Hello,

We build tray-handling cells for bakery lines and sell them to oven and conveyor makers. We need a six-axis robot arm on a low floor stand, with a gripper that takes baking trays off a conveyor and slides them into racks. We expect to take 1,500 a year. It should be a middle-priced machine.

The arm must carry 60 kg at the tool flange and reach 2.05 m to the wrist centre. Top speeds are 175°/s on the first three axes, then 250, 250 and 360°/s. The base must turn half a turn either way. Our tools centre in a 63 mm bore and use six M10 screws and one 8 mm dowel on a 100 mm circle.

Trays are 580 mm deep, 780 mm wide and 16 mm high, and weigh up to 20 kg loaded, with dough on top. Rack runners carry the outer 60 mm of the underside on each side, with 40 mm clear below the tray. Shelves lie 400 to 1,800 mm above the floor, with the wrist 1.5 m from the base's turning axis. Trays must land within 5 mm.

The stand bolts to a 750 mm square pad with M20 anchors. Everything together may weigh 650 kg. Our drive cabinet stands apart and supplies 400 V and 24 V; compressed air and a vacuum line at 0.6 bar below atmosphere are on site.

The air carries flour dust. Whatever touches trays is cleaned daily with alkaline cleaner. People also move trays by hand beside the stopped arm, so expect knocks. ISO 10218-1 applies: we want mechanical end stops on the first three axes, and brakes that hold without power and can be released by hand. After a weekend switched off, the arm must still know its position.

We understand you have general machining, gear cutting, heat treatment, sheet metal, welding, moulding, painting and electronics assembly, with foundries, forges, extruders and drive suppliers behind you.

Regards

The designer's answer:

**Two loads, not one**

The brief holds two load cases. A loaded tray is light but far out: its middle lies 570 mm from the wrist centre, so 20 kg gives 20 × 9.81 × 0.57 = 112 N m on axis 5. The gripper, about 10 kg with its middle 0.36 m out, adds 35. The 60 kg tool is heavy but must sit close. With axis 5 rated at 190 N m, its centre may lie about 0.30 m from the wrist centre (589 N × 0.30 = 177 N m), which is 165 mm ahead of the flange.

**Reach and the two long links**

Axis 2 stands 175 mm ahead of axis 1. A lower arm of 900 and a forearm of 960, set 175 above the elbow, give 175 + 900 + 976 = 2,051 mm.

At full stretch the 60 kg tool puts 589 × 2.18 = 1,280 N m on axis 2. I estimate the arm's own weight at another 1,760, so about 3,040 N m of the 3,300 rated. Axis 3 sees 589 × 1.28 = 750 N m plus about 380 from tube and wrist: 1,130 of 1,225.

The elbow motor could sit at the shoulder and work through a rod. That would save about 9 kg at 0.9 m, or 79 N m on axis 2, for a long rod and two more joints. The motor stays on the elbow axis.

**Cycloidal reducers as the main joints**

Axes 1 to 3 use bought cycloidal reducers with built-in main bearings, so each joint needs no separate bearing pair. At the base the stretched arm tilts with about 3.5 kN m; the unit is specified for 7,050 N m, and 14,100 in an emergency stop.

- Axis 1: 28 N m × 124.3 = 3,480 N m, so the reducer's 1,500 sets the rating. The peak of 3,700 N m swings a stretched arm of roughly 620 kg m² up to 175°/s in half a second.
- Axis 2: 28 N m × 141 = 3,950 N m before losses, on a 3,700 N m reducer.
- Axis 3: 11 N m × 145 = 1,595 N m, on a 1,225 N m reducer.

**Cables up the middle of axis 1**

A motor on axis 1 would be simpler, but the cables would then wrap round the outside among the trays. I put the motor 205 mm behind the axis and drive the reducer's hollow input through gears of 25, 48 and 84 teeth. A fixed steel tube of 56 mm bore leads the wrapped harness, 49 mm across, through the oil space. A loose turn in the base takes up the rotation.

**Wrist motors behind the elbow**

Motors in the wrist would need fewer gears. The motors of axes 5 and 6 weigh 8.6 kg together, and at 0.96 m they would add 81 N m to axis 3, nearly all its margin. So motors 4 to 6 sit at the back of the arm housing. Two concentric shafts run through the forearm to spur pairs, bevel pinions and crown wheels in the wrist.

- Axis 4: 3.6 N m × 64 = 230 N m, rated 200.
- Axis 5: 5.5 N m × 60 = 330 N m. It must hold its own 190 and the 105 with which axis 6 reacts on it.
- Axis 6: 3.6 N m × 48 = 173 N m, rated 105.

Small gears are case-hardened 16MnCr5. The large wheels are 42CrMo4 with only the teeth induction-hardened, which keeps them round. Flanks run as hardened. Grinding them would cut play, and stays open until the landing error is added up. Shims set the bevel meshes and preload the taper bearings.

**Iron near the floor, aluminium at the elbow**

At 1,500 a year, sand castings give hollow links with bosses and oil rooms in one piece; welded boxes would need many parts and still the same machining. Base, frame, lower arm, forearm tube and tilt housing are ductile iron. Arm housing, gear cover, rear cover, wrist housing and wrist covers are A356 aluminium, to save weight on axes 2 and 3. The slender tube and the small tilt housing stay in iron, which is more than twice as stiff. Casting asks for draft, rounded cores and raised seats for milling. The tube is weakest at its front bearing's seat, 100 mm outside and 82 inside, and sees about 14 MPa there at full stretch. Journals and seal tracks are ground.

The stand is a pipe between two plasma-cut plates, welded; the top is faced and bored after welding. Flat lids are laser-cut, gaskets die-cut, and buffers moulded in rubber. A rubber pad on the lower arm's front takes knocks.

**Getting under a loaded tray**

Dough rules out holding from above, and the runners rule out the sides. The gripper is therefore a fork of five 20 mm tubes with ten suction cups. Tube and cup take 30 mm below the tray. At 0.6 bar the cups pull 10 × 531 mm² × 0.06 N/mm² = 319 N, which keeps the tray from sliding in calm moves. At full stretch and 175°/s it would pull outward with 20 × 3.05² × 2.6 = 480 N, nearly as much as suction and weight press together, so loaded moves must be slower. Under 20 kg a tine's root sees about 23 MPa. The fork is welded from 304 stainless, and its hollow crossbar and tines carry the vacuum. The valve sits on the arm housing.

**Stops, brakes and memory**

A fixed pin and lug on axis 1 would cost (36 + 26) / 203 rad, or 17° of the full turn. The pin therefore hangs on an axle, and the base's lug swings it against either wall of its pocket, about 2° past half a turn. Axes 2 and 3 stop on rubber dampers, also 2° past their ranges.

Every motor has a spring-applied brake and a resolver. Six guarded buttons at the back of the base release the brakes one by one. If the cabinet's 24 V fails, a relay joins them to a battery of their own, strapped to the floor of the base's connector box. A smaller one lets the measuring board go on counting turns.

**Building and servicing it**

Reducer 1 goes into the frame, the frame onto the base, then motors 1 and 2 and the lower arm. The upper arm and the wrist are built on benches; the wrist comes off the tube as one unit. The harness follows, in rubber-lined clips on both sides of each moving loop, then covers, oil and fork.

**Check against the brief**

- Reach: met, 2,051 mm.
- 60 kg: not shown. The estimates are within the ratings, with the load's centre on the flange's axis and up to 165 mm ahead of it, but axes 2, 3 and 5 each have less than a tenth in hand, and the heavier links under Mass could use it up. Sum the torques from the model's weights, and lighten links or enlarge drives if one fails; then test.
- 20 kg tray: torque met, about 150 of 190 N m on axis 5; the cups' grip in fast moves is to be tested, and full speed at full stretch is ruled out.
- Speeds: met axis by axis; motor 3 turns fastest, at 4,230 of 4,500 rpm. Missed in combination: with axes 4, 5 and 6 all at top speed in the adverse sense, motor 6 would need 5,230 rpm, so the controller must slow them, which the buyer must accept first.
- Half a turn either way: met, ±180° with the stop about 2° beyond.
- Shelves: met; 1.5 m out, the wrist centre reaches 2,020 mm above the floor, and gets below the 347 mm at which a tray, 53 mm higher, meets the lowest shelf.
- Rack: met, 30 of 40 mm below the tray, and 79 mm of underside free on each side.
- Conveyor: open. The five tines need 30 mm free under the tray there too; the buyer must say whether the conveyor leaves it.
- Landing within 5 mm: to be tested. Play in the wrist gears alone can move a tray's edge by about 4 mm in all. Add the reducers' play and the arm's sag before release; past 5 mm, the flanks must be ground.
- Tool interface: met, 63 mm bore, six M10 and one 8 mm dowel on 100 mm.
- Floor pad: met, 660 mm square with eight M20 anchors.
- Supplies: met; 400 V motors, 24 V brakes and valve, 0.6 bar at the cups.
- Mass: met by estimate. 425 + 108 + 14 = 547 kg; adding up the links gives some 40 kg more, 587 of 650, which still fits. The first robot is to be weighed.
- End stops: fitted, strength to be tested. A full-speed hit on axis 2 carries over 2 kJ into 0.1 litre of rubber; I expect to scrap the damper, so it must grow, or the lugs must stop the arm alone. Axis 1's pin takes ½ × 620 × 3.05² = 2,900 J without rubber; its strength must be worked out.
- Brakes and hand release: fitted; holding, and release on the battery, to be tested. On the cabinet's 24 V alone the buttons would fail in a power cut, and someone pinned by the arm could stay trapped. Their own battery has nine lithium cells, which give 9 × 2.6 = 23 V at the 0.86 A of the largest brake, and its 1.4 Ah last over an hour. It can't be recharged, so it is changed every five years and after any use.
- ISO 10218-1, dust, cleaning, knocks and weekend memory: to be tested.
- Price: not costed.
- 1,500 a year: to be tested. Milling a crown wheel takes about four hours by estimate, and 3,000 a year fill some 12,000 machine hours. Those machines must be found, or the teeth cut on a bevel generator.

Other weak spots: the fork's hose limits axes 4 and 6 to about half a turn each way. The wrist's bevel teeth are highly loaded and need a sum of root and flank stress, then an endurance run. The first castings should be sectioned for voids in their heavy places.

design.py (build123d, millimetres) builds the pieces and their assembly, and ends with product, the parts list, where each made piece names the folder of its shop programs. Its other words: bodies: what moves as one, the first standing still; joins: how the copies of a body hold; joints: a tree, each at 0 in the pose drawn; stops: copies that meet at the end of a range; couples: gears, screws, belts and cables; followers: pushed along until they touch; cables: drawn only; order: each copy with the way it comes from, and how far; show: about six seconds of the product at work; stands: false if it is held, hung or bolted down; mounted: what a wall, door or bench holds; pushed: stays until it is moved on; yearly: how many are made in a year; spec: the ratings, loads, sizes and flows of such a product; drives: what moves each axis; tools: tool points with their payload; unit: two parts of one bought reducer or screw; tolerances: datums, sizes and fits that matter, by piece. Part 1 of 5:

FILE: design.py
"""Six-axis industrial robot, 60 kg at 2.05 m, on a low pedestal, with a vacuum fork for baking trays.

Each link is drawn in its own frame, as in the zero pose: x forward, y to the left, z up.
Base and frame start on the mounting face, the lower arm on axis 2, the arm housing on axis 3,
gear cover and tube on axis 4 above axis 3, wrist and fork at the wrist centre.
"""

import math
from contextlib import contextmanager
from functools import cache

from build123d import *


def polar(radius, angle, centre=(0, 0)):
    return (centre[0] + radius * math.cos(math.radians(angle)), centre[1] + radius * math.sin(math.radians(angle)))


def circle(diameter, count, start=0, centre=(0, 0)):
    return [polar(diameter / 2, start + 360 * k / count, centre) for k in range(count)]


def corners(u, v, centre=(0, 0)):
    return [(centre[0] + a * u, centre[1] + b * v) for a, b in ((1, 1), (-1, 1), (-1, -1), (1, -1))]


def oblong(u0, u1, v0, v1, radius=0):
    return [(u0, v0, radius), (u1, v0, radius), (u1, v1, radius), (u0, v1, radius)]


# ---- Axes
PEDESTAL = 200
SHOULDER = (175, 495)
LOWER_ARM, ELBOW_RISE, FOREARM, WRIST = 900, 175, 960, 135
RANGES = [(-180, 180), (-90, 150), (-180, 75), (-400, 400), (-125, 120), (-400, 400)]
SPEEDS = [175, 175, 175, 250, 250, 360]
OVERRUN = 2  # from the ends of axes 1 to 3 to their stops
BASE_HEADING, FORK_SWING = 148, 30
FORK_CLOCK = -30  # axis 6, whose zero has the dowel on top, when the fork lies square to the wrist


def level_wrist(swing, dip):
    """Axes 4 to 6 for a level fork that is swung to the left, with the forearm dipped so far."""
    swing, dip = math.radians(swing), math.radians(dip)
    angles = (math.atan2(math.sin(swing), -math.cos(swing) * math.sin(dip)), math.acos(math.cos(swing) * math.cos(dip)), math.atan2(-math.sin(swing) * math.cos(dip), -math.sin(dip)))
    return [math.degrees(angle) for angle in angles]


A1, A2, A3 = 0, -15, 52
A4, A5, A6 = level_wrist(FORK_SWING, A2 + A3)

# ---- Fits, on diameter, and standard sizes
PLAY, TIGHT, SEAT, BIG_SEAT = 0.05, 0.05, 0.012, 0.03  # pilots, press fits, small bearings on k5, large ones on m5
DOWEL_SLIP, SPINDLE_SLIP = 0.03, 0.02  # a dowel is tight in one piece and slides in the other, with less play in a gear on a spindle
DOWEL_ZONE, CLOSE_DOWEL_ZONE = 0.04, 0.02  # the zone in which its hole lies: in the housings, and in the small pieces of the wrist
SPOT_FACE = 1.5  # the depth of a screw's seat in a cast skin
DRAFT = math.tan(math.radians(1.5))
BACKLASH = {1.25: 0.015, 2: 0.05, 2.5: 0.05, 4: 0.05}  # off each tooth, by module. Shims set the bevels, and motors 4 to 6 slide into mesh, at the tightest spot
SHIM = 1  # nominal: each pack is chosen at fitting
CAST_EDGE = 1  # the round on a pad that is left as cast
CAST_GAP = 3  # between a moving piece and a face that is left as cast
PITCH = {3: 0.5, 4: 0.7, 5: 0.8, 6: 1, 8: 1.25, 10: 1.5, 12: 1.75, 16: 2}
RUBBER, GASKET = 1.5, 1.25  # a flat gasket, free and squeezed
FINE = 1.5  # oil plugs, connectors and hose nipples
CLEAR = {3: 3.4, 4: 4.5, 5: 5.5, 6: 6.6, 8: 9, 10: 11, 12: 13.5, 16: 18}
HEADS = {3: (5.5, 2.5), 4: (7, 3), 5: (8.5, 4), 6: (10, 5), 8: (13, 6), 10: (16, 8), 12: (18, 10), 16: (24, 14)}
KEYS = {5: (5, 3), 8: (7, 4)}  # DIN 6885 A, by width: height, depth in the shaft
MOTOR_KEY, SIDE_KEY, LONG_KEY, SHORT_KEY, GEAR_5_KEY = (8, 25), (8, 40), (5, 36), (5, 22), (5, 20)  # width, length
# Bore, outside, width, name as sold, grams
BEARINGS = {"6003": (17, 35, 10, "ball bearing 6003", 39), "6007": (35, 62, 14, "ball bearing 6007", 155), "61818": (90, 115, 13, "thin section bearing 61818", 280),
            "NUP203": (17, 40, 12, "cylindrical roller bearing NUP203", 72), "32005": (25, 47, 15, "taper roller bearing 32005", 110),
            "32908": (40, 62, 15, "taper roller bearing 32908", 160), "32920": (100, 140, 25, "taper roller bearing 32920", 1140)}
CUP_WIDTHS = {"32005": 11.5, "32908": 12, "32920": 20}  # ISO 355
NEEDLE_BEARING = (17, 23, 12)  # HK1712

# ---- Gears: module, teeth, profile shift
PINION_1, IDLER, CENTRE_WHEEL = (2, 25, 0), (2, 48, 0), (2, 84, 0)
MOTOR_PINION, WHEEL_5, WHEEL_6 = (1.25, 13, 0.4), (1.25, 130, -0.4), (1.25, 104, -0.4)
LAY_PINION, WHEEL_4, DRIVE_GEAR, SIDE_GEAR = (2, 12, 0.4), (2, 96, -0.4), (2, 27, 0.4), (2, 33, -0.4)
BEVEL_PINION, CROWN, MITRE = (2.5, 13, 0.3), (2.5, 64, -0.3), (4, 18, 0)
BEVEL_PRESSURE, BEVEL_TOE, MITRE_TOE = 25, 0.77, 0.66  # pressure angle; where the teeth start on the cone


def centres(a, b):
    return a[0] * (a[1] + b[1]) / 2


# ---- Cycloidal reducers, z = 0 on the flange's seat. Screws: size, count, circle
REDUCER_1 = dict(flange=294, thick=20, body=250, front=42, back=36, carrier=212, face=60, shaft=100, tail=64, case_screws=(10, 16, 272), carrier_screws=(12, 16, 175), ratio=37)
REDUCER_2 = dict(flange=325, thick=24, body=284, front=38, back=70, carrier=245, face=50, shaft=50, tail=118, case_screws=(12, 16, 304), carrier_screws=(12, 18, 205), ratio=141)
REDUCER_3 = dict(flange=221, thick=20, body=186, front=32, back=35, carrier=160, face=50, shaft=44, tail=42, case_screws=(8, 16, 204), carrier_screws=(8, 19, 132), ratio=145)
PILOT_RING = 8  # from the seat to the O-ring on the pilot
# ---- Servo motors, z = 0 on the flange face
MAIN_MOTOR = dict(side=165, length=368, flange=16, pilot=110, spigot=5, bolts=67, screw=10)
ELBOW_MOTOR = dict(side=130, length=205, flange=12, pilot=110, spigot=5, bolts=51, screw=8)
WRIST_MOTOR = dict(side=80, length=180, flange=10, pilot=70, spigot=3, bolts=32, screw=5)
TILT_MOTOR = dict(side=90, length=215, flange=10, pilot=70, spigot=3, bolts=36, screw=5)
MESH_SLIDE = 0.4  # play of the pilots of motors 4 to 6, which are pushed into mesh and then screwed tight
MOTOR_SHAFT, MOTOR_COLLAR, MOTOR_TIP = 28, 16, 50
PINION_SHANK, PINION_SEAT, HOB_RUN_OUT = 16, 7, 11
MOTOR_LID_SCREWS = [*corners(44, 75), (75, 0), (-75, 0)]

# ---- Base
FEET = (0, 120, 240)
FOOT_TOP, FOOT_TIP, SLEEVE_RADIUS = 35, 274, 250
FOOT_SCREWS = [polar(side, foot + 90, polar(232, foot)) for foot in FEET for side in (-30, 30)]
SLEEVES = [polar(SLEEVE_RADIUS, foot) for foot in FEET[1:]]
BASE_TOP, BASE_DECK, CARRIER_SEAT = 147, 108, 132
BOTTOM_SEAT, BOTTOM_SCREWS = 11, circle(250, 5)
RIB_COUNT, RIB_TOP = 18, 152
STOP_LUG_HALF, STOP_LUG_TOP, MARK_1 = 13, 167, 80  # the lug that the stop pin meets; the angle of the marks of axis 1
BOX_BACK, BOX_TOP, BOX_HALF = -384, 168, 122
LID_SCREWS = [(x, y) for x in (-368, -242) for y in (-106, 0, 106)]
PANEL_MIDDLE, PANEL_THICK = 88, 4
PANEL_SCREWS = [(y, z) for y in (-102, 102) for z in (-58, 0, 58)]
PANEL_SOCKETS, PANEL_AIR, PANEL_POWER = [(30, 4), (70, 0)], (72, -36), (-20, -34)
POWER_SCREWS, POWER_WINDOW = corners(65, 16), oblong(-56, 56, -17.5, 17.5, 3)  # of a heavy-duty connector, size 24 B
POWER_MODULES, EARTH_STUD = [14.65 * (k - 2.5) for k in range(6)], (-335, 80)
BRAKE_BOARD, BRAKE_BOARD_AT, BRAKE_BOARD_HOLES = (150, 42), (0, 33), [(x, y) for x in (-69, 0, 69) for y in (-15, 15)]
BUTTONS, SWITCH_HEIGHT = [(20 * k - 50, 0) for k in range(6)], 5
GUARD_THICK, GUARD_SCREWS = 10, [(-66, 0), (66, 0)]
MEASURING_BOARD, MEASURING_BOARD_AT, MEASURING_BOARD_HOLES = (96, 130), (-305, -24), corners(43, 60)
BATTERY_AT, STRAP_SCREWS, STANDOFF = (-305, 68), [(-42, 0), (42, 0)], 15
RELEASE_AT, RELEASE_SEAT, RELEASE_SCREWS, RELEASE_PLUG = (-284, 42), 12, [(-36, 0), (36, 0)], (-55, -13)  # the brake buttons' own battery, on the floor of the box

# ---- Frame
DRUM_FOOT, CASE_SEAT = 178, CARRIER_SEAT + REDUCER_1["face"]
IDLER_X = -centres(CENTRE_WHEEL, IDLER)
MOTOR_1_X = IDLER_X - centres(IDLER, PINION_1)
MOTOR_1_SEAT, MOTOR_2_SEAT, SHOULDER_FACE = 308, 54, -80
IDLER_SEAT, GEAR_CEILING, CABLE_TUBE = 255, 280, 62
STOP_PIN, STOP_PIN_X, NOSE_FOOT = 36, 203, 216
STOP_GAP, STOP_CORE, STOP_BOSS = 37, 44, 22  # the pin swings between two milled bosses, in a wider cored pocket
STOP_PIVOT, STOP_SWING, STOP_SLOT = 238, 28.5, 238  # z of the pin's axle, its swing each way, x of the slot's floor
FRAME_CLAMP, FRAME_SCREW, FRAME_WINDOW, DRUM_PLUG_AT, NOSE_PLUG_AT = (2, 372), (2, 404), 335, (12, 240), (100, 311)
GROMMET, GROMMET_SEAT = 60, -70

# ---- Lower arm. Rows: z, front x, back x, inner y, outer y, depth of the inner bevel
ARM_ROWS = [(30, 164, -164, -88, -170, 14), (130, 140, -150, -80, -173, 22), (230, 118, -138, -62, -214, 50), (350, 100, -127, -100, -254, 50),
            (500, 86, -122, -124, -268, 44), (640, 81, -118, -127, -271, 44), (760, 84, -111, -122, -272, 50), (890, 99, -103, -122, -271, 50)]
ARM_ROOM_ROWS = [(182, 119, -135, -119, -184, 8), (270, 105, -127, -118, -225, 10), (350, 93, -120, -112, -247, 42), (500, 79, -115, -131, -261, 40),
                 (640, 75, -112, -136, -265, 38), (720, 76, -107, -173, -266, 10), (786, 79, -103, -192, -266, 8)]
# The core's ends beside each hub. Rows: z, front x, back x, inner y, outer y
ARM_ROOT_ROWS = [(140, 130, -140, -122, -164), (200, 113, -131, -122, -184)]
ARM_HEAD_ROWS = [(772, 75, -101, -202, -259), (806, 78, -99, -202, -259)]
LOWER_HUB, UPPER_HUB = (174, -83, -175), (112, -185, -276)  # radius, inner y, outer y
LOWER_WEB, UPPER_WEB = -155, -222
LOWER_COVER, UPPER_COVER = (272, 256), (204, 188)  # outside, screw circle
OVAL_AT, OVAL_SEAT, OVAL = (-22, 600), -129, (66, 108)
FRONT_PAD, FRONT_PAD_SEAT = (-192, 352), 106
DAMPERS = [(-112, 66, 230), (-166, 58, 742)]  # floor y, x, z
DAMPER_HALF, DAMPER_HEIGHT = 32, 42

# ---- Arm housing, gear cover and rear cover. Points on the gear case are (y, z) from axis 4
SEAM, GEAR_JOINT, NECK_END, HOUSING_FRONT = 45, 130, 335, 118
HOUSING_LEFT, HOUSING_RIGHT, HOUSING_FOOT = 202, -112, -122
DRUM_FACE, ELBOW_SEAT, ADAPTER_THICK = -180, -150, 23
GEAR_CASE = [(HOUSING_LEFT, -22, 16), (HOUSING_LEFT, 128, 14), (168, 150, 30), (45, 158, 300), (-84, 150, 24), (HOUSING_RIGHT, 126, 14), (HOUSING_RIGHT, -88, 16), (-70, -127, 20), (-8, -127, 30)]
GEAR_CASE_SCREWS = [(-94, 118), (-48, 137), (8, 141), (140, 136), (184, 112), (184, -12), (108, -52), (-52, -113), (-95, -76)]
GEAR_CASE_DOWELS = [(189, 50), (-100, 82)]
LAYSHAFT = polar(centres(LAY_PINION, WHEEL_4), 45)
MOTOR_WAYS = {4: -60, 5: 108, 6: 235}  # the way from each wheel to its motor
WRIST_MOTORS = {axis: polar(centres(MOTOR_PINION, wheel), MOTOR_WAYS[axis], at) for axis, wheel, at in ((4, WHEEL_6, LAYSHAFT), (5, WHEEL_5, (0, 0)), (6, WHEEL_6, (0, 0)))}
WHEEL_FRONTS, REAR_BEARINGS = {4: 76, 5: 101, 6: 89}, 65  # x of the wheel that each motor drives, and of the bearings behind them
WHEEL_FACE, WHEEL_HUB = 10, 24
TUBE_END, FRONT_BEARING, WHEEL_4_BACK = 170, 296, 140
LAY_BEARING, LAY_SIDESTEP = 179, 10  # x of the layshaft's front seat, and how far outward its bearing passes wheel 4 on the way in
COVER_SCREWS = [(193, 276), (193, 174), (193, 72), (192, -74), (-30, -110), (-101, 178), (-82, 312), (45, 320)]
GLAND_PLATE, GLAND, USER_SOCKET, VACUUM_PORT = (82, -22), (-40, 6), (44, -16), (8, 12)
GLAND_SCREWS = corners(74, 36)
VALVE_SCREWS, VALVE_SEAT, VALVE_BOLTS = [(62, 200), (62, 290)], 206, [(58, 238), (94, 238)]
BRACKET_SEAT, BRACKET_SCREWS, BRACKET_CLAMP = 300, [(-24, -102), (24, -102)], (36, -146)

# ---- Wrist
WRIST_BACK, WRIST_HALF, FORK_GAP, CHEEK, CHEEK_FACE, TILT_HALF, TILT_RADIUS = -210, 104, 41.5, 97, 90, 39.5, 63
WRIST_SCREWS = [(0, 73), (0, -73), *corners(70, 60)]
WRIST_DOWELS = [(38, 66), (-38, -66)]
SIDE_SHAFT, SPUR_FLOOR, SIDE_BEARING = centres(DRIVE_GEAR, SIDE_GEAR), -160, -90
RETAINER, RETAINER_SCREWS = 6, [at for side in (1, -1) for at in corners(15, 28, (side * SIDE_SHAFT, 0))]
WAVE_SPRING = 1.6  # its fitted height, in front of the floating bearing of the central shaft
SIDE_COVER_SCREWS = circle(182, 8, 22.5)
TILT_BORE, TRUNNION_BEARING, TRUNNION_COLLAR = 72, 50, 64
REGISTER, TRUNNION_FOOT = 89.9, 36  # the two bores that centre the trunnions, and their floors
TRUNNION_SCREWS, TRUNNION_DOWELS = circle(81, 12)[2:-1], [polar(38, angle) for angle in (105, 165, 255)]  # dowels on the driven side only
MITRE_TIP, MITRE_SEAT, MITRE_BACK, CROWN_HUB, CROWN_SEAT, CROWN_BACK = 35.5, 40, 43, 77, 79, 88  # radius, then from the wrist centre
SPINDLE, SPINDLE_SCREWS, SPINDLE_DOWELS = 40, corners(10, 7), [(0, 12.5), (0, -12.5)]  # the ends of flange and cross shaft
NOSE_END, NOSE_SCREWS = 110, circle(78, 6, 30)
TOOL_SCREWS, TOOL_DOWEL, TOOL_BORE = circle(100, 6, FORK_CLOCK), [polar(50, 90 + FORK_CLOCK)], 63

# ---- Harness: diameter of each cable, and its place in the bundle
# A power cable has three phases, earth and the brake's pair: 15.5 across with cores of 4 mm2, 12.5 with 1.5 mm2, and 8 with 0.75 mm2
ARM_CORE, FRAME_CORE = (0, -8.5), (0, 12.7)  # the middles of the two branches
ARM_RING = [("resolver", 3), ("power", 4), ("resolver", 4), ("power", 5), ("resolver", 5), ("power", 6), ("resolver", 6), "vacuum", "user"]
BUNDLE = {("power", 3): (12.5, ARM_CORE)} | {name: (8 if k % 2 else 6, polar(10.25, 100 - 40 * k, ARM_CORE)) for k, name in enumerate(ARM_RING)}
RESOLVER_LAY, RESOLVER_LAYS = 12.75, {1: (-42, -127), 2: (222, 53)}  # where each lies on its power cable: in the whole bundle, and in the frame's branch
for axis, u in ((1, 7.75), (2, -7.75)):
    BUNDLE |= {("power", axis): (15.5, (u, FRAME_CORE[1])), ("resolver", axis): (10, polar(RESOLVER_LAY, RESOLVER_LAYS[axis][0], (u, FRAME_CORE[1])))}
ARM_BUNDLE, FRAME_BUNDLE, WHOLE_BUNDLE = 28, 30, 45  # bores of the rubber-lined clips, 0.5 to 1 under what they hold
CLAMP_LINER, CLAMP_BAND, HARNESS_BEND, GROMMET_SPREAD = 1.8, 1, 60, 1.2
BASE_CLAMP, LOOP_LEVEL = (-268, -30), 58.5  # the wrapped loop lies on the ring round the bottom opening
EXIT_BEND, EXIT_DIP, EXIT_RUN = -86, 24, 50  # outside the grommet: y of the bend, its angle, and the way on to the clip

# ---- Fork
CROSSBAR_X, CROSSBAR, CROSSBAR_LENGTH = 215, 40, 640
TINES = [140 * k for k in range(-2, 3)]
TINE, TINE_WALL, TINE_LENGTH, TINE_Z, TINE_BLOCK = 20, 4, 600, 33, (35, 30)
CUPS = (170, 530)  # along a tine
FORK_PORT, HOSE, HOSE_CUFF = 110, 24, 25
TRAY, TRAY_X = (580, 780), 570


# ======== Ways to draw

CUTS = []  # the machined features, in the order in which they are drawn


def point(axis, level, u, v):
    """The point (u, v) on the plane square to an axis: (y, z), (x, z) or (x, y)."""
    return Vector({"x": (level, u, v), "y": (u, level, v), "z": (u, v, level)}[axis])


def way(side):
    return point(side[1], 1 if side[0] == "+" else -1, 0, 0)


def on(side, level, points=((0, 0),), turn=0):
    """Places on a face that looks toward side, their z pointing out of it."""
    return [Plane(point(side[1], level, *p), point(side[1], 0, *polar(1, turn)), way(side)).location for p in points]


def shifted(points, by):
    return [(p[0] + by[0], p[1] + by[1], *p[2:]) for p in points]


def flipped(points):
    return [(p[0], -p[1], *p[2:]) for p in points]


def rotated(points, angle):
    return [(*polar(p[1], angle + 90, polar(p[0], angle)), *p[2:]) for p in points]


def bends(outline):
    """Each corner (u, v, radius) of an outline: place, ways to its neighbours, half its angle, radius, and 1 if it is convex."""
    flat = [Vector(p[0], p[1]) for p in outline]
    sense = math.copysign(1, sum(a.cross(b).Z for a, b in zip(flat, flat[1:] + flat[:1])))
    for k, here in enumerate(flat):
        back, ahead = (flat[k - 1] - here).normalized(), (flat[(k + 1) % len(flat)] - here).normalized()
        yield here, back, ahead, math.acos(max(-1, back.dot(ahead))) / 2, (*outline[k], None)[2], math.copysign(1, ahead.cross(back).Z * sense)


def inset(outline, by):
    result = []
    for here, back, ahead, half, radius, convex in bends(outline):
        moved = here + (back + ahead).normalized() * (convex * by / math.sin(half))
        result.append((moved.X, moved.Y, max(radius - convex * by, 2) if radius else 0))
    return result


def wire(axis, level, outline):
    edges, ends = [], []
    for here, back, ahead, half, radius, _ in bends(outline):
        run = (radius or 0) / math.tan(half)
        start, end = (point(axis, level, p.X, p.Y) for p in (here + back * run, here + ahead * run))
        if ends:
            edges.append(Edge.make_line(ends[-1], start))
        if radius:
            crest = here + (back + ahead).normalized() * (radius / math.sin(half) - radius)
            edges.append(Edge.make_three_point_arc(start, point(axis, level, crest.X, crest.Y), end))
        ends += [start, end]
    return Wire([*edges, Edge.make_line(ends[-1], ends[0])])


def lofted(axis, rows, ruled=True):
    return Solid.make_loft([wire(axis, level, outline) for level, outline in rows], ruled)


def prism(axis, outline, start, end):
    return Solid.extrude(Face(wire(axis, start, outline)), point(axis, end - start, 0, 0))


def drafted(axis, outline, start, end, widest=None, edge=0):
    """A block that leans in from its widest level (its start, if none is given), with rounded edges at its narrow ends."""
    widest = start if widest is None else widest
    solid = lofted(axis, [(level, inset(outline, DRAFT * abs(level - widest))) for level in sorted({start, widest, end})])
    rims = [e for e in solid.edges() if any(abs(e.center().dot(way("+" + axis)) - level) < 0.01 for level in {start, end} - {widest})]
    return solid.fillet(edge, rims) if edge else solid


def spun(profile, place=Location()):
    """A round body from its half section (radius, height, corner radius)."""
    return Solid.revolve(Face(wire("y", 0, profile)), 360, Axis.Z).moved(place)


def rod(axis, diameter, start, end, at=(0, 0), taper=0):
    return spun([(0, start), (diameter / 2, start), (diameter / 2 - taper * abs(end - start), end), (0, end)], on("+" + axis, 0, [at])[0])


def boss(axis, diameter, start, end, at=(0, 0)):
    return rod(axis, diameter, start, end, at, 2 * DRAFT)


def round_pad(axis, diameter, start, end, at):
    return spun([(0, start), (diameter / 2, start), (diameter / 2, end, CAST_EDGE), (0, end)], on("+" + axis, 0, [at])[0])


def remove(*solids):
    add(list(solids), mode=Mode.SUBTRACT)


def cut(kind, places, profile, **sizes):
    CUTS.append(dict(kind=kind, places=places, **sizes))
    with Locations(*places):
        remove(spun(profile))


def drilled(places, d, depth, cone=0.18):
    cut("drill", places, [(0, 1), (d / 2, 1), (d / 2, -depth), (0, -depth - cone * d)], d=d, depth=depth, cone=cone)


def tapped(places, d, depth, pitch=None):
    pitch = pitch or PITCH[d]
    core, floor = (d - pitch) / 2, depth + 3 * pitch
    cut("tap", places, [(0, 1), (d / 2, 1), (d / 2, -depth), (core, -depth), (core, -floor), (0, -floor - 0.36 * core)], d=d, depth=depth, pitch=pitch)


def reamed(places, d, depth, to_floor=False):
    """The drill goes 1 deeper than the reamer, unless that runs to the floor."""
    core = d / 2 - 0.15
    wall = [(d / 2, -depth - 1)] if to_floor else [(d / 2, -depth), (core, -depth), (core, -depth - 1)]
    cut("ream", places, [(0, 1), (d / 2, 1), *wall, (0, -depth - 1 - (0.4 if to_floor else 0.36) * core)], d=d, depth=depth)


def bored(places, d, depth, lead=0.8):
    """A seat with a flat floor and a lead-in: bored H7 up to 100 across."""
    cut("bore", places, [(0, 0), (d / 2 + lead, 0), (d / 2, -lead), (d / 2, -depth), (0, -depth)], d=d, depth=depth, lead=lead)


def recessed(places, d, height):
    """A spot face or counterbore, placed on its floor."""
    cut("recess", places, [(0, 0), (d / 2, 0), (d / 2, height), (0, height)], d=d, height=height)


def grooved(places, d, width, depth):
    cut("groove", places, oblong((d - width) / 2, (d + width) / 2, -depth, 0), d=d, width=width, depth=depth)


def pocketed(side, level, outline, depth):
    CUTS.append(dict(kind="pocket", places=on(side, level), axis=side[1], level=level, outline=outline, depth=depth))
    extrude(Face(wire(side[1], level, outline)), depth, dir=-way(side), mode=Mode.SUBTRACT)


def channelled(side, level, outline, width, depth):
    """An O-ring's groove along an outline."""
    CUTS.append(dict(kind="channel", places=on(side, level), axis=side[1], level=level, outline=outline, width=width, depth=depth))
    outer, inner = (wire(side[1], level, inset(outline, by)) for by in (-width / 2, width / 2))
    extrude(Face(outer, [inner]), depth, dir=-way(side), mode=Mode.SUBTRACT)


def marked(places, d=4):
    """Synchronisation marks: the two of an axis stand in line at its zero."""
    drilled(places, d, 1.5, 0.3)


def turned(profile, edge=0.5):
    """Revolves a half section (radius, z) about z and chamfers its outside edges; a third number is that corner's own chamfer."""
    points = []
    for here, back, ahead, _, own, convex in bends(profile):
        size = (edge if own is None else own) if convex > 0 and here.X else 0
        points += [(p.X, p.Y) for p in ([here + back * size, here + ahead * size] if size else [here])]
    CUTS.append(dict(kind="turn", profile=points))
    revolve(Face(wire("y", 0, points)), Axis.Z)


def keyway(bore, width, start, end):
    reach = bore / 2 + KEYS[width][0] - KEYS[width][1] + 0.3
    CUTS.append(dict(kind="keyway", width=width, reach=reach, start=start, end=end))
    remove(prism("z", oblong(0, reach, -width / 2, width / 2), start, end))


def keyseat(shaft, size, middle):
    (width, length), depth = size, KEYS[size[0]][1]
    place = on("+x", shaft / 2, [(0, middle)], 90)
    CUTS.append(dict(kind="keyseat", places=place, width=width, length=length + 0.2, depth=depth))
    with BuildSketch(Plane(place[0])) as slot:
        SlotOverall(length + 0.2, width)
    extrude(slot.sketch, -depth, mode=Mode.SUBTRACT)


def gap_angle(module, teeth, shift, radius, pressure_angle=20):
    """Half the angle of a gap between involute teeth, in radians."""
    pressure = math.radians(pressure_angle)
    roll = math.acos(min(1, module * teeth / 2 * math.cos(pressure) / radius))
    return (math.pi / 2 - 2 * shift * math.tan(pressure) + BACKLASH[module] / module) / teeth + math.tan(roll) - roll - math.tan(pressure) + pressure


def tip(gear):
    return gear[0] * (gear[1] / 2 + 1 + gear[2])


def hobbed(gear, start, end):
    """Spur teeth, one of them on x."""
    module, teeth, shift = gear
    root, top = tip(gear) - 2.25 * module, tip(gear) + 0.2
    low = max(root, 0.47 * module * teeth)
    shares = (0, 0.08, 0.25, 0.58, 1) if teeth < 30 else (0, 0.4, 1)  # a pinion's flank takes two arcs
    flank = [polar(r, math.degrees(gap_angle(*gear, r))) for r in (root, *[low + share * (top - low) for share in shares])]
    CUTS.append(dict(kind="hob", gear=gear, start=start, end=end))
    with BuildSketch() as gap:
        with BuildLine():
            for side in (1, -1):
                for k in range(1, len(shares), 2):
                    ThreePointArc([(x, side * y) for x, y in flank[k:k + 3]])
                if low > root:
                    Line([(x, side * y) for x, y in flank[:2]])
            for radius, (x, y) in ((root, flank[0]), (top, flank[-1])):
                ThreePointArc((x, y), (radius, 0), (x, -y))
        make_face()
    with PolarLocations(0, teeth, 180 / teeth):
        remove(Solid.extrude(gap.face().moved(Pos(0, 0, start)), (0, 0, end - start)))


def on_cone(gear, mate, share, height, across=0):
    """A point of a bevel gear that hangs under its apex: share of the cone distance, height over the pitch cone at the heel."""
    cone = math.atan2(gear[1], mate[1])
    return Vector(gear[0] * gear[1] / 2 + height * math.cos(cone), across, -mate[0] * mate[1] / 2 + height * math.sin(cone)) * share


def bevel_tip(gear, mate, share):
    at = on_cone(gear, mate, share, gear[0] * (1 + gear[2]))
    return (at.X, at.Z, 0)


def bevel_gap(gear, mate):
    """The arcs (across, height) of a tooth gap at the heel: two for each flank, and a round root."""
    module, teeth, shift = gear
    virtual = teeth / math.cos(math.atan2(teeth, mate[1]))
    pitch = module * virtual / 2
    working, root = -0.95, -1.25
    flank = []
    for height in (working, -0.65, -0.25, 0.45, 1.2):
        radius = pitch + module * (height + shift)
        x, y = polar(radius, math.degrees(gap_angle(module, virtual, shift, radius, BEVEL_PRESSURE)))
        flank.append((y, x - pitch))
    other = [(-w, h) for w, h in flank]
    return [other[:1:-1], other[2::-1], [other[0], (0, module * (shift + root)), flank[0]], flank[:3], flank[2:]]


def bevelled(gear, mate, toe, heel, first):
    CUTS.append(dict(kind="bevel", gear=gear, mate=mate, toe=toe, heel=heel, first=first))
    sections = []
    for share in (toe, heel):
        arcs = [[on_cone(gear, mate, share, h, w) for w, h in arc] for arc in bevel_gap(gear, mate)]
        arcs.append([arcs[-1][-1], on_cone(gear, mate, share, 2 * gear[0]), arcs[0][0]])
        sections.append(Wire([Edge.make_three_point_arc(*arc) for arc in arcs]))
    with PolarLocations(0, gear[1], first):
        remove(Solid.make_loft(sections, True))


def plate(outline, thick, holes=(), windows=()):
    """A flat blank on z = 0 from an outline or a diameter; holes are (diameter, points)."""
    with BuildSketch() as blank:
        if isinstance(outline, list):
            add(Face(wire("z", 0, outline)))
        else:
            Circle(outline / 2)
        for diameter, points in holes:
            with Locations(*points):
                Circle(diameter / 2, mode=Mode.SUBTRACT)
        for window in windows:
            add(Face(wire("z", 0, window)), mode=Mode.SUBTRACT)
    CUTS.append(dict(kind="plate", face=blank.face(), thick=thick))
    extrude(blank.sketch, thick, dir=(0, 0, 1))


def bolt_circle(screws, centre=(0, 0)):
    return circle(screws[2], screws[1], 0, centre)


def clamp_reach(bundle):
    """From the middle of a P-clip to its screw."""
    return bundle / 2 + 9


def clamp_rise(bundle):
    """From the middle of a P-clip to the face that it stands on."""
    return bundle / 2 + CLAMP_LINER + CLAMP_BAND


# ======== Castings: the skin, the room that the cores leave, and the machined piece

# The two clips between which the harness twists with axis 1
UNDER_BUNDLE = Pos(clamp_reach(WHOLE_BUNDLE), 0, -clamp_rise(WHOLE_BUNDLE))
HARNESS_EXIT = Pos(0, EXIT_BEND, FRAME_WINDOW) * Rot(EXIT_DIP, 0, 0) * Pos(0, -EXIT_RUN, 0)
BASE_CLAMP_SEAT, EXIT_CLAMP_SEAT = Pos(*BASE_CLAMP, LOOP_LEVEL) * Rot(0, 0, -90) * UNDER_BUNDLE, HARNESS_EXIT * UNDER_BUNDLE


@cache
def base_skin():
    with BuildPart() as skin:
        add(spun([(0, 0), (204, 0), (201, 112, 10), (184, 140, 8), (124, BASE_TOP - 4), (122, BASE_TOP), (0, BASE_TOP)]))
        for foot in FEET:
            pad = drafted("z", [(160, -98), (FOOT_TIP - 12, -58, 10), (FOOT_TIP, -40, 10), (FOOT_TIP, 40, 10), (FOOT_TIP - 12, 58, 10), (160, 98)], 0, 150)
            rise = 134 if foot == 0 else 108
            pad &= prism("y", [(150, 0), (290, 0), (290, FOOT_TOP + 5), (256, FOOT_TOP + 5, 12), (188, rise, 8), (150, rise)], -120, 120)
            pad -= drafted("z", [(199, -68, 14), (300, -32), (300, 32), (199, 68, 14)], 160, FOOT_TOP + 2, edge=2)
            add(pad.rotate(Axis.Z, foot))
        with PolarLocations(0, RIB_COUNT):
            add(drafted("z", oblong(130, STOP_PIN_X - STOP_GAP / 2 - CAST_GAP, -12, 12, 4), 134, RIB_TOP))
        add(drafted("z", oblong(-236, -178, -STOP_LUG_HALF, STOP_LUG_HALF, 4), 122, STOP_LUG_TOP, edge=2))
        add(drafted("z", oblong(BOX_BACK + 1, -140, -BOX_HALF - 5, BOX_HALF + 5, 16), 0, 126))
        add(drafted("z", oblong(BOX_BACK + 4, -229, -BOX_HALF - 1, BOX_HALF + 1, 12), 120, BOX_TOP))
        add(prism("x", shifted(oblong(-111, 111, -70, 70, 8), (0, PANEL_MIDDLE)), BOX_BACK, BOX_BACK + 20))
    return skin.part


@cache
def base_room():
    with BuildPart() as room:
        add(spun([(0, -4), (104, -4), (104, 34, 4), (140, 34, 6), (152, 13, 6), (191, 13, 8), (189, 107, 10), (177, 127, 8), (122, 129, 8),
                  (108, BASE_DECK - 2, 6), (28, BASE_DECK - 2, 2), (28, 156), (0, 156)]))
        add(drafted("z", oblong(BOX_BACK + 20, -238, -BOX_HALF + 8, BOX_HALF - 8, 14), 9, BOX_TOP - 18, edge=5))
        add(prism("x", oblong(-108, 108, 13, 108, 14), -256, -140))
        add(prism("x", shifted(oblong(-92, 92, -58, 58, 8), (0, PANEL_MIDDLE)), BOX_BACK - 8, BOX_BACK + 30))
        add(prism("z", oblong(-358, -252, -96, 96, 6), BOX_TOP - 30, BOX_TOP + 8))
        remove(boss("z", 22, 4, 22, EARTH_STUD))
        remove(drafted("z", shifted(oblong(-30, 30, -47, 47, 6), RELEASE_AT), 4, RELEASE_SEAT, edge=2))
        remove(drafted("z", shifted(oblong(-11, 11, -clamp_reach(WHOLE_BUNDLE) - 11, 10, 6), BASE_CLAMP), 4, LOOP_LEVEL - clamp_rise(WHOLE_BUNDLE), edge=2))
    return room.part


@cache
def make_base():
    with BuildPart() as base:
        add(base_skin())
        remove(base_room())
        recessed(on("-z", BOTTOM_SEAT), 270, BOTTOM_SEAT)
        grooved(on("-z", BOTTOM_SEAT), 226.5, 6.5, 4)  # O-ring 220 x 5
        tapped(on("-z", BOTTOM_SEAT, BOTTOM_SCREWS), 6, 15)
        bored(on("-z", 0, SLEEVES), 35, 16)
        recessed(on("-z", BASE_DECK, bolt_circle(REDUCER_1["carrier_screws"])), 24, 3)
        bored(on("+z", BASE_TOP), REDUCER_1["carrier"], BASE_TOP - CARRIER_SEAT)
        recessed(on("+z", CARRIER_SEAT - 4), 76.5, 4)
        bored(on("+z", CARRIER_SEAT - 4), CABLE_TUBE, CARRIER_SEAT - BASE_DECK)
        drilled(on("+z", CARRIER_SEAT, bolt_circle(REDUCER_1["carrier_screws"])), CLEAR[12], 27)
        recessed(on("+z", FOOT_TOP, FOOT_SCREWS), 34, 3)
        drilled(on("-z", 0, FOOT_SCREWS), CLEAR[16], FOOT_TOP + 3)
        tapped(on("+z", RIB_TOP, circle(332, RIB_COUNT // 2)), 8, 12)  # for the optional stop blocks of axis 1
        marked(on("+z", RIB_TOP, [polar(156, MARK_1)]))
        tapped(on("+z", BOX_TOP, LID_SCREWS), 6, 11)
        tapped(on("+z", 22, [EARTH_STUD]) + [BASE_CLAMP_SEAT], 6, 12)
        tapped(on("+z", RELEASE_SEAT, shifted(rotated(RELEASE_SCREWS, 90), RELEASE_AT)), 3, 6)
        tapped(on("-x", BOX_BACK, shifted(PANEL_SCREWS, (0, PANEL_MIDDLE))), 6, 13)
    return base.part


SHOULDER_AXIS = on("+y", 0, [SHOULDER])[0]
SHOULDER_PLUGS = [polar(122, angle, SHOULDER) for angle in (98, 165, 272)]
FRAME_BOSSES = [(68, polar(182, 130, SHOULDER)), (60, polar(178, 174, SHOULDER))]
DRUM_PLUG, GEAR_PLUG = on("+y", 155, [DRUM_PLUG_AT]), on("+y", 89, [(MOTOR_1_X + 8, 268)])
SUMP_PLUG = on("-y", -46, [(215, 290)])  # the drain of axis 2
NOSE_PLUG = on("+y", 51, [NOSE_PLUG_AT])


def stop_face(axis, end, draft):
    """The face that a damper meets past one end of axis 2 or 3, from that axis: its inner and its outer edge."""
    side, (_, x, z) = 2 * end - 1, DAMPERS[axis - 2]
    angle, nose = RANGES[axis - 1][end] + side * OVERRUN, side * (x + DAMPER_HALF - draft)
    if axis == 2:
        return rotated([(nose, z - 17, 3), (nose, z + 17, 3)], -angle)
    return rotated([(nose, z - LOWER_ARM + 16, 3), (nose, z - LOWER_ARM - 14, 3)], angle)


def stop_pocket():
    """(y, z): the pin lies along either slanted wall."""
    wall = shifted(rotated([(STOP_PIN / 2, -17), (STOP_PIN / 2, -46)], STOP_SWING), (0, STOP_PIVOT))
    half = [(wall[0][0], STOP_PIVOT + 24, 8), *wall]
    return half + [(-p[0], *p[1:]) for p in half[::-1]]


@cache
def frame_skin():
    with BuildPart() as skin:
        add(spun([(0, SHOULDER_FACE), (178, SHOULDER_FACE), (190, -26, 120), (192, 0), (190, 36, 8), (177, 52, 5), (0, 52)], SHOULDER_AXIS))
        add(drafted("y", [(354, 450), (306, 272, 60), (236, NOSE_FOOT + 4, 20), (60, NOSE_FOOT + 4, 20), (60, 450)], -47, 47, 0))
        add(lofted("y", [(y, inset([(-52, 270), (110, 270), (110, 560), (-20, 560, 40), (-46, 500, 120)], by))
                         for y, by in ((-66, 34), (-58, 20), (-36, 6), (0, 0), (24, 5), (42, 18), (49, 30))]))
        remove(spun([(0, 46), (132, 44, 14), (141, 28, 5), (154, 28, 5), (160, 60), (0, 60)], SHOULDER_AXIS))
        add(spun([(0, DRUM_FOOT), (151, DRUM_FOOT), (152, DRUM_FOOT + 4, 6), (152, 280, 24), (60, 300), (0, 304)]))
        gear_case = [(-60, -86), (-269, -86, 10), (-291, -63, 10), (-293, 0), (-291, 63, 10), (-269, 86, 10), (-60, 86)]
        add(prism("z", gear_case, 232, MOTOR_1_SEAT) & prism("y", [(-300, 220), (-70, 220), (-70, 286), (-108, 290, 10), (-120, 312), (-300, 312)], -90, 90))
        add(drafted("y", shifted(oblong(-88, 88, -88, 88, 22), SHOULDER), 36, MOTOR_2_SEAT))
        add(drafted("y", [(90, 662, 8), (-30, 656, 30), (-40, 520, 8), (0, 520, 8)], -13, 13, 0, edge=5))  # lifting eye
        eye = [(38, 643, 6), (-14, 640, 12), (-19, 568, 6)]
        remove(lofted("y", [(-15, inset(eye, -3)), (0, eye), (15, inset(eye, -3))]))
        add(drafted("y", [(166, 668), (236, 668), (222, 704, 6), (180, 706, 6)], -28, 56, 0))  # lug for the calibration gauge
        remove(drafted("y", [(184, 660), (220, 660), (212, 694, 8), (190, 694, 8)], 60, 44))
        groove = oblong(204, 212, 701, 712, 2)
        remove(lofted("y", [(-30, inset(groove, -0.8)), (0, groove), (58, inset(groove, -1.5))]))
        back, front = (shifted(stop_face(2, end, -DRAFT * DAMPERS[0][0]), SHOULDER) for end in (0, 1))
        add([drafted("y", lug, 0, DAMPERS[0][0] + 10) for lug in ([*back, (-76, 284), (-41, 284), (-41, 360, 20)], [*front, (176, 223, 10), (104, 223), (104, 270)])])
        add([boss("y", 34, 30, 50, at) for at in SHOULDER_PLUGS] + [boss("y", 32, 0, top, at) for top, at in FRAME_BOSSES])
        add([boss("y", 36, 20, 58, FRAME_CLAMP), boss("y", 24, 20, 58, FRAME_SCREW), boss("y", 32, 36, 52, NOSE_PLUG_AT), boss("y", 40, 135, 156, DRUM_PLUG_AT), boss("y", 32, 75, 90, (MOTOR_1_X + 8, 268))])
        add(boss("y", GROMMET + 18, -40, GROMMET_SEAT, (0, FRAME_WINDOW)))
        add(drafted("y", oblong(172, 234, NOSE_FOOT - 1, NOSE_FOOT + 20, 3), -45, 45, 0))
        add(drafted("y", oblong(-12, 45, 268, 299, 3), -60, -134).split(Plane(EXIT_CLAMP_SEAT), Keep.BOTTOM))  # seat of the harness's clip
        remove(drafted("y", oblong(350, 390, 476, 516, 5), 60, 22))  # calibration notch
    return skin.part


@cache
def frame_room():
    with BuildPart() as room:
        add(spun([(0, 170), (144, 170), (144, CASE_SEAT - 3), (121, CASE_SEAT - 3), (121, 226, 4), (138, 230, 6), (138, 266, 12), (96, GEAR_CEILING, 20), (50, GEAR_CEILING),
                  (48, GEAR_CEILING - 2), (35, GEAR_CEILING - 2), (35, 378, 25), (0, 378)]))
        add(prism("z", [(-80, -58), (-262, -72, 40), (-262, 72, 40), (-80, 58)], 243, GEAR_CEILING))
        remove(boss("z", 25, 240, IDLER_SEAT + 2, (IDLER_X, 0)), boss("z", 40, 215, 243, (IDLER_X, 0)))
        add(rod("z", 2 * tip(IDLER) + 3, 270, MOTOR_1_SEAT + 8, (MOTOR_1_X, 0)))
        add(spun([(0, -90), (GROMMET / 2, -90), (GROMMET / 2, -50), (34, -34), (34, 0), (0, 0)], on("+y", 0, [(0, FRAME_WINDOW)])[0]))
        add(Solid.revolve(Face(Wire.make_circle(GROMMET / 2 - 0.5, Plane.XY.offset(FRAME_WINDOW - HARNESS_BEND))), 80, Axis((0, -HARNESS_BEND, FRAME_WINDOW - HARNESS_BEND), (1, 0, 0))))
        add(spun([(0, -90), (138, -90), (138, -44, 4), (174, -42, 8), (180, 16, 10), (128, 16, 10), (118, 28, 10), (40, 28), (40, 62), (0, 62)], SHOULDER_AXIS))
        add(prism("x", stop_pocket(), STOP_PIN_X - STOP_CORE / 2, STOP_PIN_X + STOP_CORE / 2))
        remove(*[boss("x", STOP_BOSS, STOP_PIN_X + side * STOP_CORE / 2, STOP_PIN_X + side * (STOP_GAP / 2 - 2.5), (0, STOP_PIVOT)) for side in (1, -1)])
        add(drafted("y", [(STOP_SLOT, STOP_PIVOT - 12), (330, STOP_PIVOT - 12), (330, 300), (STOP_SLOT, STOP_PIVOT + 14)], -11, 11, 0))
        nose = [(332, 410), (306, 314, 20), (250, 276, 20), (162, 276, 4), (152, 287, 8), (46, 296, 10), (46, 410)]
        add([prism("y", nose, -36, 14), prism("y", nose, 14, 34) - rod("y", 340, 0, 40, SHOULDER)])
    return room.part


@cache
def make_frame():
    with BuildPart() as frame:
        add(frame_skin())
        remove(frame_room())
        recessed(on("-z", CASE_SEAT), REDUCER_1["flange"] + 2, CASE_SEAT - DRUM_FOOT)
        bored(on("-z", CASE_SEAT), REDUCER_1["body"], REDUCER_1["back"] + 2)
        tapped(on("-z", CASE_SEAT, bolt_circle(REDUCER_1["case_screws"])), 10, 23)
        bored(on("-z", GEAR_CEILING - 2), 80, 10)
        pocketed("-z", STOP_PIVOT - 14, shifted(oblong(-STOP_GAP / 2, STOP_GAP / 2, -22, 22, 11), (STOP_PIN_X, 0)), 27)
        reamed(on("+x", STOP_SLOT, [(0, STOP_PIVOT)]), 12, 69, to_floor=True)
        marked([Rot(0, 0, MARK_1) * on("+x", 152, [(0, DRUM_FOOT + 22)])[0]], 14)
        marked(on("+x", SHOULDER[0] + 180, [(SHOULDER_FACE + 7, SHOULDER[1])]))
        bored(on("+z", MOTOR_1_SEAT, [(MOTOR_1_X, 0)]), MAIN_MOTOR["pilot"], 7.4)
        tapped(on("+z", MOTOR_1_SEAT, motor_bolts(MAIN_MOTOR, (MOTOR_1_X, 0))), 10, 17)
        recessed(on("+z", IDLER_SEAT, [(IDLER_X, 0)]), 24.5, MOTOR_1_SEAT - IDLER_SEAT)
        bored(on("+z", MOTOR_1_SEAT, [(IDLER_X, 0)]), 25, 32)
        reamed(on("+z", IDLER_SEAT, [(IDLER_X, 0)]), 12, 16)
        bored(on("-y", SHOULDER_FACE, [SHOULDER]), REDUCER_2["body"], 40)
        tapped(on("-y", SHOULDER_FACE, bolt_circle(REDUCER_2["case_screws"], SHOULDER)), 12, 24)
        bored(on("+y", MOTOR_2_SEAT, [SHOULDER]), MAIN_MOTOR["pilot"], 7.4)
        tapped(on("+y", MOTOR_2_SEAT, motor_bolts(MAIN_MOTOR, SHOULDER)), 10, 17)
        recessed(on("+y", 49, SHOULDER_PLUGS) + DRUM_PLUG + GEAR_PLUG + SUMP_PLUG + NOSE_PLUG, 24, 1)
        tapped(on("+y", 49, SHOULDER_PLUGS), 16, 32, FINE)
        tapped(SUMP_PLUG + NOSE_PLUG, 16, 20, FINE)
        tapped(DRUM_PLUG, 16, 22, FINE)
        tapped(GEAR_PLUG, 16, 26, FINE)
        for top, at in FRAME_BOSSES:
            tapped(on("+y", top, [at]), 8, 16)
        tapped(on("+y", 58, [FRAME_CLAMP, FRAME_SCREW]), 6, 14)
        tapped([EXIT_CLAMP_SEAT], 6, 10)
    return frame.part


def arm_loft(rows):
    sections = []
    for z, front, back, inner, outer, bevel in rows:
        sides = [[(0.6 * x, inner - 3, 20), (x, inner - 3 - bevel, 8), (x, outer + 26, 12), (x - math.copysign(28, x), outer + 3, 16)] for x in (front, back)]
        sections.append((z, [(0, inner), *sides[0], (0, outer), *sides[1][::-1]]))
    return lofted("z", sections, ruled=False)


def arm_hub(hub, z):
    radius, inner, outer = hub
    return spun([(0, inner), (radius, inner, 2), (radius, outer, 8), (0, outer)], on("+y", 0, [(0, z)], -90)[0])


def damper_pockets():
    (low_floor, low, low_z), (high_floor, high, high_z) = [(floor, x - DAMPER_HALF, z) for floor, x, z in DAMPERS]
    pockets = [(low_floor, [(low, 100), (low, low_z + 24, 10), (70, low_z + 44, 14), (190, low_z + 30), (190, 100)]),
               (high_floor, [(high, 830), (high, high_z - 24, 10), (62, high_z - 44, 14), (190, high_z - 30), (190, 830)])]
    return [prism("y", [(side * p[0], *p[1:]) for p in outline], floor, -50) for floor, outline in pockets for side in (1, -1)]


@cache
def lower_arm_skin():
    with BuildPart() as skin:
        add(arm_loft(ARM_ROWS))
        remove(rod("y", 408, LOWER_HUB[1] - 3, -40), rod("y", 250, UPPER_HUB[1] - 3, -100, (0, LOWER_ARM)), *damper_pockets())
        add([arm_hub(LOWER_HUB, 0), arm_hub(UPPER_HUB, LOWER_ARM)])
        add(drafted("x", shifted(oblong(-29, 29, -29, 29, 8), FRONT_PAD), FRONT_PAD_SEAT - 14, FRONT_PAD_SEAT))
    return skin.part


def oval(less):
    u, v = OVAL[0] / 2, OVAL[1] / 2
    return inset([(u + 2, 0, 150), (u - 7, v, 20), (7 - u, v, 20), (-u - 2, 0, 150), (7 - u, -v, 20), (u - 7, -v, 20)], less)


ARM_INLET = Plane((0, -196, 215), z_dir=(0, -1, -1.6))
ARM_OUTLET = Plane((0, -264, 625), z_dir=(0, -1, 1.3))


def core_end(rows, hub, z):
    """Bevelled like the skin, hollowed for the hub's wall, and rounded on every edge."""
    sides = lambda x, inner, outer: [(x, inner, 8), (x, outer + 20, 8), (x - math.copysign(24, x), outer, 12)]
    end = lofted("z", [(level, sides(front, *ys) + sides(back, *ys)[::-1]) for level, front, back, *ys in rows]) - rod("y", 2 * hub[0] + 2, -300, -100, (0, z))
    faces = [face for face in end.faces() if face.geom_type == GeomType.CYLINDER or face.bounding_box().size.Z < 0.01]
    return end.fillet(4, ShapeList(faces).edges())

@cache
def lower_arm_room():
    with BuildPart() as room:
        add(arm_loft(ARM_ROOM_ROWS))
        add(prism("x", [(-95, 184, 4), (-95, 212, 4), (-73, 213, 4), (-73, 250, 20), (-101, 330, 10), (-135, 330), (-135, 184)], -22, 22))
        add([core_end(ARM_ROOT_ROWS, LOWER_HUB, 0), core_end(ARM_HEAD_ROWS, UPPER_HUB, LOWER_ARM)])
        remove(prism("x", [(-173, 800), (-173, 690, 8), (-120, 690), (-120, 800)], -130, 130))  # wall under the upper dampers
        add(prism("x", [(-200, 656), (-138, 656), (-134, 764, 6), (-200, 764)], -15, 15))  # inside the rib between them
        remove(prism("y", shifted(oblong(-58, 42, -62, 62, 30), OVAL_AT), OVAL_SEAT - 7, -100))  # pad behind the oval cover's seat
        add(prism("y", shifted(oval(9), OVAL_AT), -160, -100))
        add([rod("z", 48, -60, 60).moved(window.location) for window in (ARM_INLET, ARM_OUTLET)])
        add(spun([(0, -60), (166, -60), (166, -121, 2), (119, -121), (119, -127), (0, -127)], on("+y", 0)[0]))
        add(spun([(0, -200), (120, -200), (120, -166, 2), (167, -168, 6), (167, -128, 6), (132, -128, 4), (132, -150, 3), (118, LOWER_WEB - 2, 2), (86, LOWER_WEB - 2, 2), (78, -139, 6), (0, -139)], on("+y", 0)[0]))
        remove(prism("y", oblong(128, 172, -14, 14), -152, -127.5))  # the way from a riser to the ring of the reducer's screws
        add(rod("y", 153, -197, -160, (0, LOWER_ARM)))
        add(spun([(0, -300), (84, -300), (84, -258, 3), (100, -254, 6), (100, UPPER_WEB - 2, 8), (54, UPPER_WEB - 2, 2), (48, -209, 5), (0, -209)], on("+y", 0, [(0, LOWER_ARM)])[0]))
    return room.part


@cache
def make_lower_arm():
    with BuildPart() as arm:
        add(lower_arm_skin())
        remove(lower_arm_room())
        for reducer, z, mouth, seat, web, hub, cover in ((REDUCER_2, 0, -121, SHOULDER_FACE, LOWER_WEB, LOWER_HUB, LOWER_COVER),
                                                         (REDUCER_3, LOWER_ARM, UPPER_HUB[1], ELBOW_SEAT, UPPER_WEB, UPPER_HUB, UPPER_COVER)):
            size, screws, face = reducer["carrier_screws"][0], bolt_circle(reducer["carrier_screws"], (0, z)), seat - reducer["face"]
            bored(on("+y", mouth, [(0, z)]), reducer["carrier"], mouth - face)
            recessed(on("+y", face - 1, [(0, z)]), 60, 1.2)  # relief for grinding
            drilled(on("+y", face, screws), CLEAR[size], face - web + 3)
            recessed(on("-y", web, [(0, z)]), reducer["carrier_screws"][2] + 2 * size + 4, 3)
            tapped(on("-y", hub[2], circle(cover[1], 4, 45, (0, z))), 6, 12)
        pocketed("+y", OVAL_SEAT + 6, shifted(oval(-0.5), OVAL_AT), 6)
        pocketed("+y", OVAL_SEAT, shifted(oval(6), OVAL_AT), 16)
        for floor, x, z in DAMPERS:
            tapped(on("+y", floor, [(x, z), (-x, z)]), 6, 12)
        tapped(on("+x", FRONT_PAD_SEAT, [FRONT_PAD]), 6, 15)
        marked(on("+x", LOWER_HUB[0], [(LOWER_HUB[1] - 7, 0)]) + on("+z", LOWER_ARM + UPPER_HUB[0], [(0, UPPER_HUB[1] - 7)]))
    return arm.part


def above_elbow(points):
    return shifted(points, (0, ELBOW_RISE))


HOUSING_OUTLINE = [*above_elbow(GEAR_CASE[1:6]), (HOUSING_RIGHT, HOUSING_FOOT, 14), (150, HOUSING_FOOT, 80), (HOUSING_LEFT, -96, 24)]
GEAR_ROOM = [(172, -2, 20), (178, 50, 200), (170, 104, 20), (104, 146, 40), (52, 146, 40), (12, 128, 40), (-46, 124, 40), (-86, 102, 20), (-88, 66, 40),
             (-104, 34, 60), (-104, -34, 60), (-66, -94, 40), (-30, -103, 60), (24, -101, 40), (84, -62, 40), (102, -38, 20)]
CASE_PLUG = on("+z", ELBOW_RISE + 160, [(88, 60)])
CALIBRATION_PLUG, FRONT_BOSS = Rot(0, 33.75, 0) * on("+x", 119, [(-136, 0)])[0], (-22, 36)


def drum_gusset():
    """Leads the upper arm's load from the side wall into the elbow drum over a wide front, and carries the fin that meets the dampers."""
    wall = HOUSING_RIGHT + 8
    gusset = [(wall, 40), (-162, 40), (-162, 112, 10), (-146, 124, 20), (-121, 126, 8), (-120, 200, 40), (wall, 250)]
    web = [(wall, 100), (-150, 100), (-150, 152), (-122, 200, 60), (wall, 280)]
    fin = [*stop_face(3, 1, 6 * DRAFT), *stop_face(3, 0, 6 * DRAFT)[::-1], (84, 100), (100, 50)]
    fin = prism("y", fin, DAMPERS[1][0] + 6, wall)
    return [prism("x", gusset, SEAM, 102), prism("x", web, 100, GEAR_JOINT - 4),
            fin.fillet(CAST_EDGE, fin.edges().group_by(Axis.Y)[0]) - prism("z", oblong(GEAR_JOINT - 4, 220, -126, -80, 6), 0, 200)]


@cache
def arm_housing_skin():
    with BuildPart() as skin:
        add(drafted("x", HOUSING_OUTLINE, SEAM, HOUSING_FRONT - 6, edge=10))
        add(drafted("x", inset(above_elbow(GEAR_CASE), 2.5), 90, GEAR_JOINT))
        add(drafted("x", shifted(oblong(-84, 84, -46, 46, 10), GLAND_PLATE), 100, HOUSING_FRONT))
        add(spun([(0, DRUM_FACE), (119, DRUM_FACE, 2), (119, HOUSING_RIGHT - 1, 2), (0, HOUSING_RIGHT - 1)], on("+y", 0)[0]))
        add(rod("y", 238, HOUSING_RIGHT - 4, HOUSING_RIGHT + 16) & prism("y", oblong(SEAM, 130, -130, 130), -130, -80))
        add(drum_gusset())
        add([drafted("x", oblong(50, 186, 82, 92, 4), 108, 120, edge=2), boss("x", 22, 108, HOUSING_FRONT - 1, FRONT_BOSS)])
        add([round_pad("y", 24, HOUSING_LEFT - 8, VALVE_SEAT, at) for at in VALVE_SCREWS])
        add(round_pad("z", 30, ELBOW_RISE + 150, ELBOW_RISE + 160, (88, 60)))
    return skin.part


@cache
def arm_housing_room():
    with BuildPart() as room:
        add(drafted("x", above_elbow(GEAR_ROOM), GEAR_JOINT + 8, SEAM + 17, edge=4))
        remove(*[boss("x", 50, SEAM, REAR_BEARINGS, at) for at in above_elbow([(0, 0), LAYSHAFT])])
        motor_bay = [(-86, -112, 16), (146, -112, 60), (192, -90, 16), (192, 144, 8), (-4, 46, 30), (-86, 46, 8)]
        add(drafted("x", motor_bay, SEAM - 8, HOUSING_FRONT - 15, edge=5).cut(*[rod("x", 22, 30, 110, at) for at in COVER_SCREWS]))
        add(prism("x", oblong(-96, 130, -69, 69, 4), SEAM - 8, 69))
        add(spun([(0, -190), (108, -190), (108, ELBOW_SEAT - 3), (89, ELBOW_SEAT - 3), (89, -128), (94, -128), (94, -82, 2), (0, -82)], on("+y", 0)[0]))
    return room.part


@cache
def make_arm_housing():
    with BuildPart() as housing:
        add(arm_housing_skin())
        remove(arm_housing_room())
        recessed(on("-y", ELBOW_SEAT), REDUCER_3["flange"] + 2, ELBOW_SEAT - DRUM_FACE)
        bored(on("-y", ELBOW_SEAT), REDUCER_3["body"], 23)
        tapped(on("-y", ELBOW_SEAT, bolt_circle(REDUCER_3["case_screws"])), 8, 18)
        motors = above_elbow(WRIST_MOTORS.values())
        recessed(on("-x", SEAM + 18, motors), 30, 18)
        bored(on("-x", SEAM, motors), WRIST_MOTOR["pilot"] + MESH_SLIDE, 4.6, 0.5)
        tapped(on("-x", SEAM, [at for sizes, motor in zip((WRIST_MOTOR, TILT_MOTOR, WRIST_MOTOR), motors) for at in motor_bolts(sizes, motor)]), 5, 11.5)
        tapped(on("-x", SEAM, COVER_SCREWS), 6, 13)
        bored(on("+x", REAR_BEARINGS, above_elbow([(0, 0), LAYSHAFT])), 35, 10, 1)
        recessed(on("+x", REAR_BEARINGS - 11, above_elbow([(0, 0), LAYSHAFT])), 29, 1)
        tapped(on("+x", GEAR_JOINT, above_elbow(GEAR_CASE_SCREWS)), 8, 19)
        reamed(on("+x", GEAR_JOINT, above_elbow(GEAR_CASE_DOWELS)), 8, 10)
        recessed(on("+x", HOUSING_FRONT - 16, shifted([GLAND], GLAND_PLATE)), 50, 16)
        recessed(on("+x", HOUSING_FRONT - 2, shifted([GLAND], GLAND_PLATE)), 66, 2)  # clears the tips of the gland's screws
        recessed(on("+x", HOUSING_FRONT - 16, shifted([USER_SOCKET, VACUUM_PORT], GLAND_PLATE)), 26, 16)
        tapped(on("+x", HOUSING_FRONT, shifted(GLAND_SCREWS, GLAND_PLATE)), 6, 10)
        tapped(on("+y", VALVE_SEAT, VALVE_SCREWS), 8, 16)
        tapped(CASE_PLUG, 16, 19, FINE)
        tapped([CALIBRATION_PLUG], 10, 10.5, 1)
        tapped(on("+x", HOUSING_FRONT - 1, [FRONT_BOSS]), 6, 9)
        marked(on("+z", 119, [(0, DRUM_FACE + 7)]))
    return housing.part


GEAR_COVER_BOSSES, COVER_BOSS_TOP = [(38, 121), (100, 121)], 200  # for the user's equipment


def screw_scoops(wall=0):
    """The hollows over the gear cover's screws, or those with the wall behind them."""
    scoops = [shifted(rotated([(-10, -9, 8), (40, -24, 8), (40, 24, 8), (-10, 9, 8)], math.degrees(math.atan2(z - 20, y - 30))), (y, z)) for y, z in GEAR_CASE_SCREWS]
    return [lofted("x", [(GEAR_JOINT + 26 - 2 * wall, inset(scoop, -wall)), (250, inset(scoop, -3 - wall))]) for scoop in scoops]


@cache
def gear_cover_skin():
    with BuildPart() as skin:
        add(lofted("x", [(GEAR_JOINT, inset(GEAR_CASE, 3.5)), (172, inset(GEAR_CASE, 4.6)), (188, inset(GEAR_CASE, 12))]))
        shoulder = [(160, -6, 14), (160, 104, 14), (-84, 104, 14), (-96, -50, 30), (-20, -104, 50)]
        add(lofted("x", [(186, shoulder), (252, [(88, -28, 40), (80, 80, 70), (-74, 80, 64), (-84, -44, 50), (0, -100, 60)])]))
        add(spun([(0, 180), (100, 180), (95, 256, 60), (85, NECK_END - 14, 40), (84, NECK_END), (0, NECK_END)], on("+x", 0)[0]))
        add(drafted("x", oblong(-38, 38, -116, -60, 10), 180, BRACKET_SEAT) - rod("x", 30, 170, 310, GEAR_CASE_SCREWS[7], -DRAFT))
        add([boss("x", 20, 184, COVER_BOSS_TOP, at) for at in GEAR_COVER_BOSSES])
        remove(*screw_scoops())
    return skin.part
